## Background
Many older people, and people recovering from hip or knee surgery, cannot sit down on a toilet or rise from it without something firm to push on. Tenants often may not drill into walls or floors, and carers need to take the aid away again. We want a toilet safety frame: a free-standing frame that stands round the bowl and gives a handhold on each side. It is sold by mail order, put together at home, set once for its user and then used several times a day.

## Goals
- Carry a 100 kg user: 1,000 N anywhere along one handhold, and 1,500 N shared by both, without permanent set.
- Put the handholds 250 mm above the seat, within 15 mm, for seats 430 to 530 mm high.
- Leave a gap between the handholds that adjusts by at least 40 mm and reaches at least 450 mm.
- Stay down on smooth tile under a 200 N sideways push at handhold height, with nobody's weight on the frame.
- Need no tools at home, for assembly or for setting.

## Constraints
- Volume: 40,000 a year. Works cost, packed: under €20.
- Mass: 5.5 kg at most.
- Room: 750 mm between side walls.
- Toilet: pan and cistern up to 400 mm wide, and 300 mm at the floor. The cistern sits directly on the back of the pan, so nothing can pass across there.
- Nothing may be permanently fixed to the toilet, the walls or the floor.
- Surroundings: heated bathroom, smooth dry tiles, damp hands, household cleaners.

**Design reasoning**

## What the hands and the floor ask

I size the frame for 1,110 N (113 kg), a tenth above the brief. Three cases govern:

- **All the weight at the middle of one handrail.** This bends the rail.
- **All the weight at the front end of one handhold.** One leg then carries 1,110 N.
- **A 200 N sideways push at the top setting, 805 mm up.** The overturning moment is 200 × 0.805 = 161 Nm.

## Ties that miss the toilet and the thighs

Each side is an inverted U of tube with a handrest on top. The sides need tying together, and pan and cistern block the rear. The ties therefore run across the front, behind the user's calves, and the open end is pushed toward the cistern.

The top of the upper bar lies 308 mm below the handrests at every setting. With the handrests at most 265 mm above the seat, the bar stays at least 43 mm below the seat.

| Choice | Alternative | Why it loses |
|---|---|---|
| Two 22 mm crossbars, 100 mm apart | One bar | 161 Nm / 387 mm³ = 416 MPa; two share it at 208 MPa, and S235 yields at 235 |
| Vertical legs | Legs splayed 10° | Adds 137 mm a side: 893 mm over the feet at the narrowest, in a 750 mm room |
| Steel tube, 1.2 mm wall | 1.5 mm wall | About 6.0 kg; and 28 mm tube then has a 25.0 mm bore, which cannot slide on 25 mm tube |
| Steel tube | Aluminium, 2 mm wall | 0.55 of the mass at about three times the price per kg, so about 1.7 times the tube cost; also weak beside welds |
| Suction feet | Plain rubber tips | An empty frame lifts at 49 N × 247.5 / 805 = 15 N |

The cost aim settles painted steel. Stock tubes of 22, 25 and 28 mm, all with a 1.2 mm wall, nest with 0.6 mm of play, or 0.46 mm once the inner tube has 70 microns of powder. No drawn or machined slides are needed.

## Keeping the legs from spreading

If the feet slide, an unbraced rail is a simple beam: 1,110 × 460 / 4 / 400 mm³ = 319 MPa, which yields in S235 and leaves a margin of only 1.1 in 355 MPa steel. A 22 mm brace welded between the legs, 348 mm below the rail, makes a closed frame. The corners then take part of the moment, and the rail's middle sees about 0.16 × 1,110 × 460 / 400 = 204 MPa.

The 400 mm³ is the rail's weakest section, at the middle handrest screw. Plain tube has 510 mm³.

## Two locks for two kinds of load

**Height.** A 28 mm sleeve slides over each upright and locks with a stock 8 mm snap button. A friction clamp would need 1,110 / 0.2 = 5,550 N of contact force in all, which depends on the user's grip. The button springs out by itself once a hole is in line with it. Its straight flank covers 0.9 mm of the sleeve's wall, so bearing is 1,110 / (8 × 0.88) = 158 MPa. Six holes 25 mm apart put any height within 12.5 mm of a setting. At full height 51 mm of upright stays in the sleeve.

**Width.** The crossbars slide in sockets welded to the front uprights. At worst the two bars resist the sideways push as a pair, with 161 Nm / 0.1 m = 1,610 N along each. A snap button would put that on one wall, at 168 MPa. A 6 mm pin through both sides gives 1,610 / (2 × 6 × 1.2) = 112 MPa. The pin is moulded into a plastic clip that snaps round the socket, so there is no separate pin to lose.

Each bar runs 27.5 mm past its pin, plug included. That is more than one 25 mm step, so a bar drawn out one step still blocks the hole that it left, and a clip misplaced there stands visibly high.

## Feet that hold an empty frame

Each cup seals on a 60 mm radius. At an assumed 30 kPa it holds π × 60² × 0.03 = 339 N. If the two far feet share the pull equally, they lift at (49 × 247.5 + 2 × 339 × 495) / 805 = 432 N. The ties are at the front, so the front foot takes more than its half; if it takes everything, it lifts at (49 × 247.5 + 339 × 495) / 805 = 224 N. A 46 mm radius would hold only 200 N, and about 140 N would then lift the front foot. The 200 N push needs (161,000 − 49 × 247.5) / 495 = 301 N of the 339 N, so the cup's pull on tile has to be measured.

The rubber must stay on the leg as firmly as the cup stays on the floor. A 32 mm washer welded under the sleeve sits in a groove in the foot's hub. It also spreads 1,110 N over 718 mm², 1.5 MPa, where the bare tube end would press at 11 MPa. Three tabs peel the rim up to release the foot.

## Pieces and processes at 40,000 a year

| Piece (count) | Material | Process | What it asks of the shape |
|---|---|---|---|
| Hoop (2) | S355, 25 × 1.2 | Pierce, draw bend on a mandrel, drill, broach | One 55 mm radius; button holes made in the straight tube |
| Brace (2), socket (4) | Brace S235, 22 × 1.2; socket S355, 25 × 1.2 | Saw, notch and drill in a jig, MIG weld | Saddles that fit the 25 mm upright |
| Crossbar (2) | S235, 22 × 1.2 | Saw, drill | Same stock as the brace |
| Leg sleeve (4) | S235, 28 × 1.2 | Saw, drill, resistance weld the washer | Bore ordered to ±0.15 mm, seam bead removed |
| Collar (4), bushing (4) | PP | Injection mould | Straight pull; small ramped pips |
| Clip (4) | Acetal | Mould round the pin | Plastic all round the pin's head |
| Clip pin (4) | C10C steel, nickel plated | Cold head | Shallow head, rounded tip |
| Armrest (2) | PP | Injection mould | Ribs and bosses that draw straight |
| Suction foot (4) | EPDM | Compression mould | Groove shallow enough to strip |

All tube is phosphated and powder coated after welding. Collars and bushings keep the sliding tubes off the steel mouths.

Bought parts are the snap buttons with their leaf springs, the crossbar end plugs, M10 penny washers and ST3.9 × 38 screws for the armrests.

## From weld jig to bathroom

1. Weld a brace and two sockets to each hoop, and a washer under each sleeve. Coat.
2. Screw on the armrests. Push a snap button up each upright.
3. Press on bushings, plugs and collars. Wet each foot and work it over its washer.
4. At home, slide both crossbars into one side, add the other side and snap in four clips.
5. Press the buttons, slide on the legs, place the frame and press the feet down.

## Check against the brief

| Target | Verdict |
|---|---|
| 1,000 N on one handhold | To be tested. 184 MPa at the rail's weakest section; the hole's edge sees about double, 368 MPa, past yield even in S355: whether that leaves a set or cracks in daily use has to be worked out, and the hole moved off the rail's underside if so |
| 1,500 N on both | To be tested. 138 MPa at the same section |
| 250 ± 15 mm above seats of 430 to 530 mm | Met. 680 to 805 mm in 25 mm steps; up to 9 mm lower with the cups pressed flat, which still covers 680 to 780 mm |
| Gap adjusts 40 mm, reaches 450 mm | Met. 453, 478 and 503 mm |
| 200 N sideways | To be tested. 432 N calculated, if the cups draw 30 kPa and the two far ones share the pull equally; 224 N if the front one takes it all. If the bars take the push by bending alone, a socket at the wide setting sees 80.5 Nm / 347 mm³ = 232 MPa at its inner pin hole: close to yield in S235, but a margin of 1.5 in S355 |
| No tools at home | Met. Armrests come screwed on; bars, clips and legs go on by hand |
| Nothing permanently fixed | Met. The suction feet peel off |
| Heat, damp hands, cleaners | Not shown. Acid cleaners and bleach attack acetal, so clips, coat and cups have to be tried in them, and the armrests with damp hands |
| 5.5 kg | Met. 5.0 kg: 4.3 of tube, 0.7 of the rest |
| 750 mm room | Met. 619 to 669 mm over the feet |
| Toilet 400 mm wide, 300 mm at the floor | Met. At least 453 mm above, 371 mm between feet |
| €20 | Not costed, which has to be done before release. Served by plain steel, three stock sizes of tube and bought locks; the S355 tube, the wide cups, the leg stops and the bigger carton add to it |

Weak spots, all still open:

- **Rail screw seat.** The wall is 0.8 mm at the crown of each screw flat. If the bends flatten under load, I estimate 236 MPa with 1,110 N on one point of one rail, which would leave no margin in S235. Hoops and sockets are therefore of S355: 355 / 236 = 1.5. Its price has yet to be quoted and the 55 mm bend tried, as the outside of the bend stretches by 12.5 / 55 = 23%.
- **Sway.** Play in the slides lets the armrests move by an estimated ±7 mm at the tallest and widest setting. At the limits of tolerance a guide lip can also drag slightly. The buyer has to say if that is firm enough; if not, the uprights must reach deeper into the sleeves.
- **No end stops.** Legs and unpinned bars pull right out. A button can also spring out above its collar with only 18 mm of upright inside, so every button must be seen in its hole. Each leg needs a stop, fitted at the works with the leg on, that ends its travel before the button clears the collar; its form and the bigger carton's cost have to be worked out. A bar drawn out more than 31 mm clears the inner pin hole, where a clip then seats without holding it, so each bar needs a mark that warns of this.
- **Water.** The sleeves have no drain, so splashes can stand in them. Each needs one just above its washer, out through the hub.
- **Wet or soapy hubs.** A strongly sucking cup may outhold the hub, so the tabs are peeled before the frame is moved. A cup has to be pulled off a smooth tile with its hub soapy; if the hub lets go before the cup, it needs a clamp band.

Open points, not yet in the table of pieces, the assembly steps or the model that follows:

- Leg stops: missed until their form and the bigger carton's cost are worked out
- Sleeve drains and bar marks

Open trials of what is drawn:

- The cups' pull on tile and the soapy test of their hubs
- The price and the bend of the S355 tube
- The handhold loads, cleaners and damp hands

All of these, the costing and the buyer's answer on sway hold up release.

design.py (build123d, millimetres) builds the pieces and their assembly, and ends with product, the parts list, where each made piece names the folder of its shop programs. Its other words: bodies: what moves as one, the first standing still; joins: how the copies of a body hold; joints: a tree, each at 0 in the pose drawn; holds_by: the pair that keeps a setting, or hand, or load; flexible: thin and springy; stops: copies that meet at the end of a range; followers: pushed along until they touch; springs: their two ends; order: each copy with the way it comes from, and how far; show: about six seconds of the product at work; comes_out: pulls right out; limbs: a latch, tab or flap that bends as part of its piece; carries: the load of its use; yearly: how many are made in a year; spec: the ratings, loads, sizes and flows of such a product; aside: pushed off its place meanwhile.

FILE: design.py
"""Free-standing toilet safety frame, at its tallest and narrowest. The crossbars are at the front (+y)."""
from math import radians, sqrt, tan

from build123d import *


# Frame
WIDTH, DEPTH = 495, 460  # between the uprights' axes
RAIL_Z, BRACE_Z, BAR_Z = 776, 428, (386, 486)
HOOP_D, BAR_D, SLEEVE_D = 25, 22, 28
WALL = 1.2  # of all tubes
# Welded precision tube to EN 10305-3. That of sleeves and sockets is ordered by its bore, +-0.15 with the seam bead removed,
# so the largest coated inner tube keeps 0.16 of play in the smallest bore
BEND_R = 55
END_CHAMFER = 0.5  # on the uprights' bare ends
PITCH = 25  # one step of height or width
BRACE_HOLE_D, BRACE_HOLE_Y = 8, -65
BRACE_EAR, SOCKET_EAR = 8, 5  # from the upright's axis to the tips of a coped end

# Height lock
SLEEVE_Z, SLEEVE_L = 14, 211
BUTTON_Z, LEG_HOLES, LEG_HOLE_D = 199, 6, 8.5
BUTTON_HOLE_D, BUTTON_INSET = 8.3, 25  # this hole and the sleeve's suit a stock 8 mm tube snap button
HOOP_H = RAIL_Z - BUTTON_Z + BUTTON_INSET
BUTTON_D, BUTTON_H = 8, 6.75  # the stock button, from its leaf
LEAF_W, LEAF_T, LEAF_L, LEAF_NOSE = 10, 0.6, 42, 6
LEAF_SEAT = sqrt((HOOP_D - 2 * WALL) ** 2 - LEAF_W ** 2) / 2
BUTTON_STAND = LEAF_SEAT + BUTTON_H - HOOP_D / 2  # above the upright, and its travel to release

# Width lock
SOCKET_L, PIN_INSET = 90, 41
PIN_X = WIDTH / 2 - PIN_INSET
PIN_HOLE_D = 6.5
# With its plug the tail is longer than one step, so a bar that is drawn out still blocks the hole that it left
BAR_TAIL = 24.5  # beyond the pin: the holes line up 1 before the plug meets the upright
BAR_L = 2 * (PIN_X + BAR_TAIL)
PLUG_HEAD, PLUG_DEEP, PLUG_SKIN, PLUG_RIBS = 3, 11, 1.2, 4  # bought plug; its oversize ribs are drawn as squeezed in the bore
PIN_D, PIN_TIP, PIN_TIP_R = 6, 20, 2.4
PIN_NECK, PIN_HEAD_D, PIN_HEAD_H = 13.8, 8, 1.8  # head inside the clip's crown
CLIP_W, CLIP_WALL, CLIP_WRAP = 15, 2.8, 123  # each arm wraps this far from the crown
LIP_L, LIP_T, LIP_R = 4.8, 2.4, 0.8
CROWN_D, CROWN_TOP = 10, 17.2

# Collars and bushings
RING_H, RING_WALL, RING_EDGE_R = 18, 2, 1.5
RING_LIP, RING_PLAY = 3, 0.4  # the lip's length and its room on the bare inner tube, for the coat and a sliding fit
PIP_AT, PIP_D, PIP_H = 9, 3.5, 0.6  # two pips snap into a cross hole under each ring, ramped both ways to strip from the core

# Suction foot
FOOT_D, RIM_H, HUB_D, HUB_TOP = 124, 2, 34, 30
CUP_TOP, CUP_R, HUB_BLEND = 19, 150, 7
CUP_RISE, SEAL_W, HUB_GRIP = 9, 2, 1
HUB_LEAD, HUB_LEAD_H = 0.9, 2  # lead-in at the hub's mouth
WASHER_D, WASHER_BORE, WASHER_T = 32, 10.5, 1.5  # M10 penny washer, welded under the sleeve and coated with it
GROOVE_R, BEAD_ROOM = 0.5, 0.5  # corners of the hub's groove for the washer, and its chamfer over the weld
TABS, TAB_AT, TAB_TOP, TAB_L, TAB_T, TAB_DRAFT = 3, 51.5, 21, 9, 4.5, 5
FOOT_TURNS = (100, 75, 0, 15)  # a foot goes on at any turn

# Armrest, about the point of the rail's axis where the pad starts to curve down
ARM_Y, ARM_L, ARM_R, ARM_WRAP = 162, 209, 72, 58
ARM_W, ARM_SKIRT, ARM_SHOULDER, ARM_TOP = 40.5, 4.5, 25, 29  # width at the rim; heights above the rail's axis
ARM_EDGE_R, ARM_END_R, ARM_NOSE_R = 8, 7, 1.2
ARM_FLARE, ARM_TUCK = 3, 6  # sides and rear lean in toward the rim only so far as their wall allows over a core that draws
SCREW_Y = (0, 132)
ARM_ROOF, ARM_RIM, RIB_T, RIB_STEP, BOSS_D = 3, 1.9, 1.9, 4, 8.6  # ribs and bosses at their roots
RIB_Y, NOSE_WALL_Y, NOSE_WALL_T = (-162, -129, -96, -63, -30, 3, 36), 73, 2.6
SCREW_D, SCREW_L, SCREW_PITCH = 3.9, 38, 1.4  # tapping screw ST3.9 x 38 through both walls of the rail
SCREW_HEAD_D, SCREW_HEAD_H = 7.5, 1.6  # its low head lies nearly flush, under the fingers
RECESS_L, RECESS_W = 3.6, 0.9
SCREW_HOLE_D, PILOT_D, PILOT_TOP = 4.2, 3.1, 26.8
FLAT_L, FLAT_H, FLAT_R = 10, 0.4, 25
SCREW_SEAT = FLAT_H - HOOP_D / 2

DRAFT = 0.6  # of moulded walls

UP = (Align.CENTER, Align.CENTER, Align.MIN)
DOWN = (Align.CENTER, Align.CENTER, Align.MAX)


def hoop_bar(wall=0):
    """The bent tube, about the middle of its top rail; solid if it has no wall."""
    with BuildPart() as bar:
        with BuildLine(Plane.YZ) as path:
            FilletPolyline((-DEPTH / 2, -HOOP_H), (-DEPTH / 2, 0), (DEPTH / 2, 0), (DEPTH / 2, -HOOP_H), radius=BEND_R)
        with BuildSketch(Plane(path.line @ 0)):
            Circle(HOOP_D / 2)
            if wall:
                Circle(HOOP_D / 2 - wall, mode=Mode.SUBTRACT)
        sweep(path=path.line)
    return bar.part


def straight_tube(plane, diameter, length):
    with BuildPart() as tube:
        with BuildSketch(plane):
            Circle(diameter / 2)
            Circle(diameter / 2 - WALL, mode=Mode.SUBTRACT)
        extrude(amount=length)
    return tube.part


def make_hoop():
    with BuildPart() as hoop:
        add(hoop_bar(WALL))
        chamfer(hoop.edges().group_by(Axis.Z)[0].group_by(SortBy.RADIUS)[-1], END_CHAMFER)
        with Locations(*[Plane((0, s * DEPTH / 2, BUTTON_INSET - HOOP_H), z_dir=(0, -s, 0)) for s in (-1, 1)]):
            Cylinder(BUTTON_HOLE_D / 2, HOOP_D, align=UP, mode=Mode.SUBTRACT)
        with BuildSketch(Plane.YZ):
            with Locations(*[(y, SCREW_SEAT - FLAT_R) for y in SCREW_Y]):
                SlotCenterToCenter(FLAT_L, 2 * FLAT_R)
        extrude(amount=HOOP_D, both=True, mode=Mode.SUBTRACT)
        with Locations(*[(0, y) for y in SCREW_Y]):
            Hole(SCREW_HOLE_D / 2)
    return hoop.part


def make_brace():
    with BuildPart() as brace:
        add(straight_tube(Plane.YZ.offset(BRACE_EAR - DEPTH / 2), BAR_D, DEPTH - 2 * BRACE_EAR))
        with GridLocations(DEPTH, 0, 2, 1):
            Hole(HOOP_D / 2)
        with Locations(Plane.XZ.shift_origin((BRACE_HOLE_Y, 0, 0))):
            Hole(BRACE_HOLE_D / 2)
    return brace.part


def make_socket():
    with BuildPart() as socket:
        add(straight_tube(Plane.YZ.offset(SOCKET_EAR), HOOP_D, SOCKET_L - SOCKET_EAR))
        Hole(HOOP_D / 2)
        with Locations((PIN_INSET, 0), (PIN_INSET + PITCH, 0)):
            Hole(PIN_HOLE_D / 2)
        with Locations((SOCKET_L - PIP_AT, 0)):
            Hole(PIP_D / 2)
    return socket.part


def make_crossbar():
    with BuildPart() as bar:
        add(straight_tube(Plane.YZ.offset(-BAR_L / 2), BAR_D, BAR_L))
        with GridLocations(2 * PIN_X, 0, 2, 1):
            Hole(PIN_HOLE_D / 2)
    return bar.part


def leg_hole_heights():
    return [BUTTON_Z - SLEEVE_Z - k * PITCH for k in range(LEG_HOLES)]


def make_sleeve():
    with BuildPart() as sleeve:
        add(straight_tube(Plane.XY, SLEEVE_D, SLEEVE_L))
        with Locations(*[Plane((0, 0, z), z_dir=(0, 1, 0)) for z in leg_hole_heights()]):
            Cylinder(LEG_HOLE_D / 2, SLEEVE_D, align=UP, mode=Mode.SUBTRACT)
        with Locations(Plane((0, 0, SLEEVE_L - PIP_AT), z_dir=(1, 0, 0))):
            Hole(PIP_D / 2)
    return sleeve.part


def guide_ring(tube_d, slider_d):
    """Sits tight on the coated end of a tube, at z = 0; its lip holds the tube that slides inside off the steel mouth."""
    skirt, seat, lip = RING_H - RING_LIP, tube_d / 2, (slider_d + RING_PLAY) / 2
    with BuildPart() as ring:
        with BuildSketch(Plane.XY.offset(-skirt)):
            Circle(tube_d / 2 + RING_WALL)
        extrude(amount=RING_H, taper=DRAFT)
        fillet(ring.edges().sort_by(Axis.Z)[-1], RING_EDGE_R)
        Cone(seat + skirt * tan(radians(DRAFT)), seat, skirt, align=DOWN, mode=Mode.SUBTRACT)
        Cone(lip + RING_LIP * tan(radians(DRAFT)), lip, RING_LIP, align=UP, mode=Mode.SUBTRACT)
        with Locations(*[Plane((s * (tube_d / 2 - PIP_H), 0, -PIP_AT), z_dir=(s, 0, 0)) for s in (-1, 1)]):
            Cone(PIP_D / 4, PIP_D / 4 + 2 * PIP_H, 2 * PIP_H, align=UP)
    return ring.part


def make_collar():
    return guide_ring(SLEEVE_D, HOOP_D)


def make_bushing():
    return guide_ring(HOOP_D, BAR_D)


def pin_profile():
    """Half the pin, about the axis of the socket that it passes through."""
    r, head, top = PIN_D / 2, PIN_HEAD_D / 2, PIN_NECK + PIN_HEAD_H
    with BuildSketch(Plane.XZ) as profile:
        Polygon((0, -PIN_TIP), (r, -PIN_TIP), (r, PIN_NECK), (head, PIN_NECK), (head, top), (0, top), align=None)
        fillet(profile.vertices().filter_by_position(Axis.Y, PIN_NECK, top).filter_by_position(Axis.X, r, head), 0.4)
        fillet(profile.vertices().group_by(Axis.Y)[0].sort_by(Axis.X)[-1], PIN_TIP_R)
    return profile.sketch


def make_pin():
    with BuildPart() as pin:
        revolve(pin_profile(), Axis.Z)
    return pin.part


def clip_body():
    """An open ring about x with turned-out lips and a crown."""
    r = HOOP_D / 2
    with BuildPart() as clip:
        with BuildSketch(Plane.YZ) as outline:
            Circle(r + CLIP_WALL)
            with PolarLocations(r, 2, 90 + CLIP_WRAP, 360 - 2 * CLIP_WRAP, endpoint=True):
                Rectangle(2 * LIP_L, 2 * LIP_T)
            Circle(r, mode=Mode.SUBTRACT)
            Polygon((0, 0), *[Vector(0, 3 * r).rotate(Axis.Z, a) for a in (CLIP_WRAP, 180, -CLIP_WRAP)], align=None, mode=Mode.SUBTRACT)
            fillet(outline.vertices().filter_by_position(Axis.Y, -2 * r, -1), LIP_R)
        extrude(amount=CLIP_W / 2, taper=DRAFT)
        fillet(clip.faces().sort_by(Axis.X)[-1].edges(), 0.5)
        mirror(about=Plane.YZ)
        with BuildSketch(Plane.XZ):
            with BuildLine():
                rim = Polyline((0, CROWN_TOP), (0, r + 0.5), (CROWN_D / 2 + 2, r + 0.5), (CROWN_D / 2, CROWN_TOP - 0.8))
                TangentArc(rim @ 0, rim @ 1, tangent=(1, 0))
            make_face()
        revolve(axis=Axis.Z)
    return clip.part


def make_clip():
    """The crown holds the pin's head."""
    with BuildPart() as clip:
        add(clip_body())
        add(make_pin(), mode=Mode.SUBTRACT)
    return clip.part


def make_foot():
    """A closed cup under a hub whose groove holds the leg's washer both ways; the tabs peel its rim off the floor."""
    rim, hub, bore, floor = FOOT_D / 2, HUB_D / 2, (SLEEVE_D - HUB_GRIP) / 2, SLEEVE_Z - WASHER_T
    with BuildPart() as foot:
        with BuildSketch(Plane.XZ) as half:
            with BuildLine():
                Polyline((rim, RIM_H), (rim - 0.3, 0), (0, 0), (0, floor), (WASHER_D / 2, floor), (WASHER_D / 2, SLEEVE_Z),
                         (bore + BEAD_ROOM, SLEEVE_Z), (bore, SLEEVE_Z + BEAD_ROOM), (bore, HUB_TOP - HUB_LEAD_H),
                         (bore + HUB_LEAD, HUB_TOP), (hub, HUB_TOP), (hub + 0.3, CUP_TOP))
                RadiusArc((hub + 0.3, CUP_TOP), (rim, RIM_H), CUP_R)
            make_face()
            fillet(half.vertices().sort_by_distance((WASHER_D / 2, SLEEVE_Z - WASHER_T / 2))[:2], GROOVE_R)
            fillet(half.vertices().sort_by_distance((hub, CUP_TOP))[0], HUB_BLEND)
            fillet(half.vertices().group_by(Axis.Y)[-1], 0.8)
        revolve(axis=Axis.Z)
        with BuildPart(mode=Mode.PRIVATE) as tab:
            with BuildSketch(Plane.XY.offset(TAB_TOP)):
                RectangleRounded(TAB_L, TAB_T, 1.5)
            extrude(amount=RIM_H - TAB_TOP, taper=-TAB_DRAFT)
            fillet(tab.faces().sort_by(Axis.Z)[-1].edges(), 1.2)
        with PolarLocations(TAB_AT, TABS):
            add(tab.part)
        with BuildSketch(Plane.XZ):
            with BuildLine():
                hollow = TangentArc((0, CUP_RISE), (rim - SEAL_W, 0), tangent=(1, 0))
                Polyline(hollow @ 1, (0, 0), hollow @ 0)
            make_face()
        revolve(axis=Axis.Z, mode=Mode.SUBTRACT)
    return foot.part


def arm_section(rim=0, roof=0, flare=ARM_FLARE):
    """Across the pad, from the rail's axis up; set in by rim and roof for the room inside."""
    foot, top = (ARM_W / 2 - rim + (z - ARM_SKIRT) * tan(radians(flare)) for z in (0, ARM_SHOULDER - roof))
    with BuildSketch(Plane.XZ) as section:
        with BuildLine():
            sides = Polyline((-top, ARM_SHOULDER - roof), (-foot, 0), (foot, 0), (top, ARM_SHOULDER - roof))
            ThreePointArc(sides @ 1, (0, ARM_TOP - roof), sides @ 0)
        make_face()
        fillet(section.vertices().group_by(Axis.Y)[-1], ARM_EDGE_R - roof)
    return section.sketch


def arm_body(rim=0, roof=0, flare=ARM_FLARE, tuck=ARM_TUCK):
    """The section run along the rail and down over the bend; the room inside runs on past the nose."""
    section = arm_section(rim, roof, flare)
    with BuildPart() as body:
        extrude(section, ARM_L + 10)
        revolve(section, Axis((0, 0, -ARM_R), (-1, 0, 0)), ARM_WRAP + roof)
        fillet(body.faces().sort_by(Axis.Y)[-1].edges().sort_by(Axis.Z)[1:], ARM_NOSE_R)
        split(bisect_by=Plane((0, rim - ARM_L, ARM_SKIRT), z_dir=Vector(0, 1, 0).rotate(Axis.X, tuck)))
        fillet(body.faces().sort_by(Axis.Y)[0].edges().sort_by(Axis.Z)[1:], ARM_END_R - roof)
    return body.part


def arm_above(level, corner_r=0, wrap=ARM_WRAP):
    """All that lies above a line which follows the pad at that height and turns out round its nose."""
    centre, nose = Vector(0, -ARM_R), Vector(0, 1).rotate(Axis.Z, -wrap)
    corner, far = centre + nose * (ARM_R + level), centre + nose * 3 * ARM_R
    with BuildPart() as above:
        with BuildSketch(Plane.YZ) as side:
            with BuildLine():
                Polyline(corner, far, (far.X, 100), (-2 * ARM_L, 100), (-2 * ARM_L, level), (0, level))
                TangentArc((0, level), corner, tangent=(1, 0))
            make_face()
            if corner_r:
                fillet(side.vertices().sort_by_distance(corner)[0], corner_r)
        extrude(amount=2 * ARM_W, both=True)
    return above.part


def make_armrest():
    """A shell, open below, whose spine, ribs and two screw bosses sit on the rail."""
    bosses = [(0, y - ARM_Y) for y in SCREW_Y]
    with BuildPart() as ribs:
        crown = Plane.XY.offset(ARM_TOP)
        with BuildSketch(crown):
            with Locations(*[(0, y) for y in RIB_Y]):
                Rectangle(2 * ARM_W, RIB_T)
            with Locations((0, NOSE_WALL_Y)):
                Rectangle(2 * ARM_W, NOSE_WALL_T)
        with BuildSketch(crown):
            with Locations((0, NOSE_WALL_Y)):
                Rectangle(RIB_T, ARM_L + NOSE_WALL_Y, align=(Align.CENTER, Align.MAX))  # spine
        with BuildSketch(crown):
            with Locations(*bosses):
                Circle(BOSS_D / 2)
        extrude(amount=-2 * ARM_TOP, taper=DRAFT)
        add(arm_above(ARM_SKIRT + RIB_STEP), mode=Mode.INTERSECT)
    room = arm_body(ARM_RIM, ARM_ROOF, -2 * DRAFT, -DRAFT) - ribs.part
    with BuildPart() as arm:
        add(arm_body())
        add(room, mode=Mode.SUBTRACT)
        add(arm_above(ARM_SKIRT, ARM_EDGE_R), mode=Mode.INTERSECT)
        add(Pos(0, -ARM_Y) * hoop_bar(), mode=Mode.SUBTRACT)  # saddles
        with Locations(*bosses):
            Cone(PILOT_D / 2 + 0.2, PILOT_D / 2 - 0.1, PILOT_TOP, align=UP, mode=Mode.SUBTRACT)
    return arm.part


def make_screw():
    with BuildPart() as screw:
        Cylinder(SCREW_D / 2, SCREW_L, align=DOWN)
        chamfer(screw.edges().sort_by(Axis.Z)[0], 0.4 * SCREW_D)
        Cylinder(SCREW_HEAD_D / 2, SCREW_HEAD_H, align=UP)
        fillet(screw.edges().sort_by(Axis.Z)[-1], 0.75 * SCREW_HEAD_H)
        with PolarLocations(0, 2, angular_range=180):
            Box(RECESS_L, RECESS_W, SCREW_HEAD_H, align=UP, mode=Mode.SUBTRACT)
    return screw.part


def make_button_spring():
    """The V leaf of the snap button, as fitted along x: free it is wider than the bore, so both legs press on it."""
    z = LEAF_SEAT - LEAF_T / 2
    with BuildPart() as leaf:
        with BuildSketch(Plane.XZ):
            with BuildLine():
                FilletPolyline((LEAF_NOSE, z), (-LEAF_NOSE, z), (-LEAF_L, 2.4), (-LEAF_L, -2.4), (-LEAF_NOSE, -z), (LEAF_NOSE, -z), radius=1.8)
            trace(line_width=LEAF_T)
        extrude(amount=LEAF_W / 2, both=True)
    return leaf.part


def make_button():
    with BuildPart() as button:
        with Locations((0, 0, LEAF_SEAT)):
            Cylinder(BUTTON_D / 2, BUTTON_H, align=UP)
        fillet(button.edges().sort_by(Axis.Z)[-1], 0.4 * BUTTON_D)
    return button.part


def make_plug():
    bore = BAR_D / 2 - WALL
    with BuildPart() as plug:
        Cylinder(BAR_D / 2, PLUG_HEAD, align=UP)
        fillet(plug.edges().sort_by(Axis.Z)[-1], 1.2)
        Cylinder(bore - 1.2, PLUG_DEEP, align=DOWN)
        with Locations(*[(0, 0, -PLUG_DEEP * (k + 1) / (PLUG_RIBS + 1)) for k in range(PLUG_RIBS)]):
            Cylinder(bore, 0.9)
        Cylinder(bore - 1.2 - PLUG_SKIN, PLUG_DEEP, align=DOWN, mode=Mode.SUBTRACT)
    return plug.part


def make_washer():
    with BuildPart() as washer:
        Cylinder(WASHER_D / 2, WASHER_T, align=UP)
        Hole(WASHER_BORE / 2)
    return washer.part


# Left, then right. A leg's +y faces the other leg of its side; a socket's +x points inward.
SIDES = [Pos(s * WIDTH / 2, 0) for s in (-1, 1)]
LEGS = [side * Pos(0, s * DEPTH / 2) * Rot(Z=90 + 90 * s) for side in SIDES for s in (-1, 1)]
BUTTONS = [leg * Plane((0, 0, BUTTON_Z), (0, 0, -1), (0, 1, 0)).location for leg in LEGS]
SOCKETS = [side * Pos(0, DEPTH / 2, z) * Rot(Z=turn) for side, turn in zip(SIDES, (0, 180)) for z in BAR_Z]
CLIPS = [place * Pos(X=PIN_INSET) for place in SOCKETS]

if __name__ == "__main__":
    hoop, brace, socket, crossbar, sleeve = make_hoop(), make_brace(), make_socket(), make_crossbar(), make_sleeve()
    collar, bushing, clip, pin, foot, armrest = make_collar(), make_bushing(), make_clip(), make_pin(), make_foot(), make_armrest()
    screw, button, button_spring, plug, washer = make_screw(), make_button(), make_button_spring(), make_plug(), make_washer()
    assembly = Compound(children=[
        *[side * Pos(Z=RAIL_Z) * hoop for side in SIDES],  # Hoop
        *[side * Pos(Z=BRACE_Z) * Rot(Z=90) * brace for side in SIDES],  # Brace
        *[side * Pos(0, ARM_Y, RAIL_Z) * armrest for side in SIDES],  # Armrest
        *[side * Pos(0, y, RAIL_Z + SCREW_SEAT) * Rot(X=180) * screw for side in SIDES for y in SCREW_Y],  # Armrest screw
        *[place * socket for place in SOCKETS],  # Socket
        *[place * Pos(X=SOCKET_L) * Rot(Y=90) * bushing for place in SOCKETS],  # Bushing
        *[place * clip for place in CLIPS],  # Clip
        *[place * pin for place in CLIPS],  # Clip pin
        *[Pos(0, DEPTH / 2, z) * crossbar for z in BAR_Z],  # Crossbar
        *[place * Pos(X=PIN_INSET - BAR_TAIL) * Rot(Y=-90) * plug for place in SOCKETS],  # End plug
        *[place * button for place in BUTTONS],  # Lock button
        *[place * button_spring for place in BUTTONS],  # Button spring
        *[leg * Pos(Z=SLEEVE_Z) * sleeve for leg in LEGS],  # Leg sleeve
        *[leg * Pos(Z=SLEEVE_Z + SLEEVE_L) * collar for leg in LEGS],  # Collar
        *[leg * Pos(Z=SLEEVE_Z - WASHER_T) * washer for leg in LEGS],  # Foot washer
        *[leg * Rot(Z=turn) * foot for leg, turn in zip(LEGS, FOOT_TURNS)],  # Suction foot
    ])

STEEL = {"material": "mild steel S235", "finish": "white paint"}
STRONG_STEEL = {**STEEL, "material": "steel S355"}
GREY = "#6c767c plastic"
FOUR = (1, 2, 3, 4)
LEG_TRAVEL = (LEG_HOLES - 1) * PITCH
LEG_OUT = SLEEVE_Z + SLEEVE_L - (RAIL_Z - HOOP_H)  # the tubes part
LEG_HOME = (BAR_Z[0] - HOOP_D / 2 - (SLEEVE_Z + SLEEVE_L + RING_LIP), RAIL_Z - HOOP_H - SLEEVE_Z)  # front: collar on socket; rear: upright on washer
BAR_HOME, BAR_OUT = HOOP_D / 2 + PLUG_HEAD + BAR_TAIL - PIN_INSET, SOCKET_L - PIN_INSET + BAR_TAIL  # plug on upright; the tubes part
BUTTON_IN = BUTTON_STAND + WALL + 0.3  # right inside the upright, as for fitting
CLIP_LIFT = 36

SNAP_BUTTON = "tube snap button 8 mm, single, for 25 x 1.2 mm tube"  # the stock unit for 25 mm tube, opened to this bore
FRAMES = ("left frame", "right frame")


def copies(names, *numbers):
    return [f"{name}-{n}" for name in names for n in numbers]


def side_frame(n):
    return copies(["Hoop", "Brace", "Armrest"], n) + copies(["Socket", "Bushing", "Armrest screw", "Button spring"], 2 * n - 1, 2 * n)


def every(joint, value):
    return {f"{joint} {n}": value for n in FOUR}


def side_of(n):
    return (n + 1) // 2


def inward_of(n):
    """The way button n is pressed."""
    return Vector(0, (-1) ** n, 0)

def leg_slide(n):
    """Shortens leg n; the first leg is the body that stands still, so there the frame sinks instead."""
    # With its button down a sleeve can also turn on its upright
    leg, frame = f"leg {n}", FRAMES[side_of(n) - 1]
    on, moves, way = (leg, frame, -1) if n == 1 else (frame, leg, 1)
    return {"name": f"height {n}", "type": "slide", "on": on, "moves": moves, "at": (LEGS[n - 1] * Pos(Z=BUTTON_Z)).position, "axis": [0, 0, way],
            "range": [-LEG_OUT, LEG_HOME[n % 2]], "comes_out": True, "lifted": True, "after": {f"button {n}": BUTTON_STAND}, "holds_by": [f"Lock button-{n}", f"Leg sleeve-{n}"]}


def width_slide(n, on, moves):
    """Draws a side frame off the crossbars, with the feet peeled from the floor."""
    # Both pins of a side hold it, and only the upper one is named
    return {"name": f"width {n}", "type": "slide", "on": on, "moves": moves, "at": CLIPS[2 * n - 1].position, "axis": [1, 0, 0],
            "range": [BAR_HOME, BAR_OUT], "comes_out": True, "lifted": True, "after": {f"clip {k}": CLIP_LIFT for k in (2 * n - 1, 2 * n)},
            "holds_by": [f"Clip pin-{2 * n}", f"Socket-{2 * n}"]}


def clip_arm(n, k):
    """Arm k of a clip, which the socket spreads as it passes."""
    s, root, place = (-1) ** k, CROWN_D / 2 + 2, CLIPS[n - 1]
    return {"name": f"clip {n} arm {k}", "of": f"Clip-{n}", "box": [[-CLIP_W, min(s * root, s * HOOP_D), -HOOP_D], [CLIP_W, max(s * root, s * HOOP_D), HOOP_D]],
            "at": (place * Pos(0, s * root, 12)).position, "axis": place.x_axis.direction * s, "range": [0, 10]}


def put(copy, way=None, travel=0):
    return {"put": [copy], "from": way, "travel": travel} if way else {"put": [copy]}


def side_steps(n):
    inward, pair = (3 - 2 * n, 0, 0), (2 * n - 1, 2 * n)
    return [
        put(f"Hoop-{n}"),
        put(f"Brace-{n}", (0, 0, -1), 280),
        *[put(f"Socket-{k}", inward, 20) for k in pair],
        put(f"Armrest-{n}", (0, 0, 1), 70),
        *[put(f"Armrest screw-{k}", (0, 0, -1), 50) for k in pair],
        # The V is pinched shut and pushed up the tube, not shifted sideways as a whole
        *[{"put": copies(["Button spring", "Lock button"], k), "path": [inward_of(k) * BUTTON_IN, (0, 0, -75)]} for k in pair],
        *[put(f"Bushing-{k}", inward, 20) for k in pair],
    ]


product = {
    "name": "Toilet safety frame",
    "yearly": 40000,
    "pieces": {
        "Hoop": {"folder": "hoop", **STRONG_STEEL},
        "Brace": {"folder": "brace", **STEEL},
        "Socket": {"folder": "socket", **STRONG_STEEL},
        "Crossbar": {"folder": "crossbar", **STEEL},
        "Leg sleeve": {"folder": "leg_sleeve", **STEEL},
        "Collar": {"folder": "collar", "material": "PP", "finish": GREY},
        "Bushing": {"folder": "bushing", "material": "PP", "finish": GREY},
        "Clip": {"folder": "clip", "material": "acetal (POM)", "finish": GREY},
        "Clip pin": {"folder": "clip_pin", "material": "cold-heading steel C10C", "finish": "nickel"},
        "Armrest": {"folder": "armrest", "material": "PP", "finish": "#1c1c1c plastic"},
        "Suction foot": {"folder": "suction_foot", "material": "rubber EPDM", "finish": "#525a61 rubber"},
        "Lock button": {"bought": SNAP_BUTTON, "material": "steel", "finish": "nickel", "grams": 2.5},
        "Button spring": {"bought": SNAP_BUTTON, "material": "spring steel", "finish": "zinc steel", "grams": 4.6, "flexible": True},
        "End plug": {"bought": "ribbed tube end plug for tube dia. 22 x 1.2", "material": "polyethylene", "finish": GREY, "grams": 2},
        "Foot washer": {"bought": f"penny washer M10, {WASHER_D} x {WASHER_T}, unplated steel", **STEEL, "grams": 8.4},
        "Armrest screw": {"bought": f"low-head (wafer) tapping screw ST{SCREW_D} x {SCREW_L}, cross recess", "material": "steel", "finish": "zinc steel", "grams": 3,
                          "threads": [{"male": True, "d": SCREW_D, "pitch": -SCREW_PITCH, "from": [0, 0, 0], "to": [0, 0, -SCREW_L]}]},
    },
    "bodies": {
        **{f"leg {n}": copies(["Leg sleeve", "Collar", "Foot washer", "Suction foot"], n) for n in FOUR},
        "left frame": side_frame(1),
        "right frame": side_frame(2),
        "crossbars": copies(["Crossbar"], 1, 2) + copies(["End plug"], *FOUR),  # two separate bars, each free to turn when unpinned
        **{f"button {n}": [f"Lock button-{n}"] for n in FOUR},
        **{f"clip {n}": copies(["Clip", "Clip pin"], n) for n in FOUR},
    },
    "joins": [
        # MIG fillets all round, laid before coating in a handed jig whose plugs hold the sockets parallel; their beads are not drawn
        *[[f"Brace-{n}", f"Hoop-{n}", "weld"] for n in (1, 2)],
        *[[f"Socket-{n}", f"Hoop-{side_of(n)}", "weld"] for n in FOUR],
        *[[f"Bushing-{n}", f"Socket-{n}", "snap"] for n in FOUR],
        *[[f"End plug-{n}", f"Crossbar-{2 - n % 2}", "press"] for n in FOUR],
        *[[f"Collar-{n}", f"Leg sleeve-{n}", "snap"] for n in FOUR],
        *[[f"Foot washer-{n}", f"Leg sleeve-{n}", "weld"] for n in FOUR],  # resistance welded all round the tube's end, in centring electrodes
        *[[f"Suction foot-{n}", f"Leg sleeve-{n}", "press"] for n in FOUR],
        *[[f"Suction foot-{n}", f"Foot washer-{n}", "snap"] for n in FOUR],
        *[[f"Clip-{n}", f"Clip pin-{n}", "overmould"] for n in FOUR],
    ],
    "joints": [
        *[leg_slide(n) for n in FOUR],
        *[{"name": f"button {n}", "type": "slide", "on": FRAMES[side_of(n) - 1], "moves": f"button {n}", "at": place.position, "axis": inward_of(n),
           "range": [0, BUTTON_IN]} for n, place in zip(FOUR, BUTTONS)],
        width_slide(1, "left frame", "crossbars"),
        width_slide(2, "crossbars", "right frame"),
        # Once its pin is out a clip is loose in the hand, and does not ride on the crossbar
        *[{"name": f"clip {n}", "type": "slide", "on": "crossbars", "moves": f"clip {n}", "at": place.position, "axis": [0, 0, 1],
           "range": [0, CLIP_LIFT], "comes_out": True, "holds_by": [f"Clip-{n}", f"Socket-{n}"]} for n, place in zip(FOUR, CLIPS)],
    ],
    "limbs": [clip_arm(n, k) for n in FOUR for k in (1, 2)],
    "springs": [{"copy": f"Button spring-{n}", "from": [FRAMES[side_of(n) - 1], (place * Pos(Z=-LEAF_SEAT)).position],
                 "to": [f"button {n}", (place * Pos(Z=LEAF_SEAT)).position]} for n, place in zip(FOUR, BUTTONS)],
    "followers": [{"joint": f"clip {n} arm {k}", "between": [f"clip {n} arm {k}", f"Socket-{n}"], "toward": -1} for n in FOUR for k in (1, 2)],
    "stops": [
        *[{"joint": f"height {n}", "at": LEG_HOME[0], "between": [f"Collar-{n}", f"Socket-{n - 1}"]} for n in (2, 4)],
        *[{"joint": f"height {n}", "at": LEG_HOME[1], "between": [f"Foot washer-{n}", f"Hoop-{side_of(n)}"]} for n in (1, 3)],
        *[{"joint": f"width {n}", "at": BAR_HOME, "between": [f"End plug-{2 * n}", f"Hoop-{n}"]} for n in (1, 2)],
        *[{"joint": f"clip {n}", "at": 0, "between": [f"Clip-{n}", f"Socket-{n}"]} for n in FOUR],
    ],
    "order": [
        *[{"group": f"side {n}", "steps": side_steps(n)} for n in (1, 2)],
        *[{"group": f"bar {n}", "steps": [put(f"Crossbar-{n}"), put(f"End plug-{n}", (-1, 0, 0), 20), put(f"End plug-{n + 2}", (1, 0, 0), 20)]} for n in (1, 2)],
        # A clip is moulded round its pin, not pushed onto it
        *[{"group": f"clip {n}", "steps": [put(f"Clip pin-{n}"), put(f"Clip-{n}", (0, 0, 1), 40)]} for n in FOUR],
        # The hub is wetted and worked over the washer at a tilt, like a grommet, not pushed straight on
        *[{"group": f"leg {n}", "steps": [put(f"Leg sleeve-{n}"), put(f"Foot washer-{n}", (0, 0, -1), 30), put(f"Collar-{n}", (0, 0, 1), 30),
                                          put(f"Suction foot-{n}", (0, 0, -1), 30)]} for n in FOUR],
        put("@side 1"),
        *[put(f"@bar {n}", (1, 0, 0), SOCKET_L) for n in (1, 2)],
        put("@side 2", (1, 0, 0), SOCKET_L),
        *[put(f"@clip {n}", (0, 0, 1), CLIP_LIFT) for n in FOUR],
        *[put(f"@leg {n}", (0, 0, -1), 70) | {"aside": {f"Lock button-{n}": inward_of(n) * BUTTON_STAND}} for n in FOUR],
    ],
    "show": [
        {"move": every("button", BUTTON_STAND), "seconds": 0.5},
        {"move": every("height", LEG_TRAVEL), "seconds": 1.6},
        {"move": every("button", 0), "seconds": 0.4},
        {"move": every("clip", CLIP_LIFT), "seconds": 1},
        {"move": {"width 1": PITCH, "width 2": PITCH}, "seconds": 1.2},
        {"move": every("clip", 0), "seconds": 1},
    ],
    "carries": [{"on": ["Armrest-1", "Armrest-2"], "newtons": 1110}],  # a 113 kg user, on both hands
    "spec": {"size": [None, None, 805], "grams": 5100},  # tallest setting; greatest mass
}
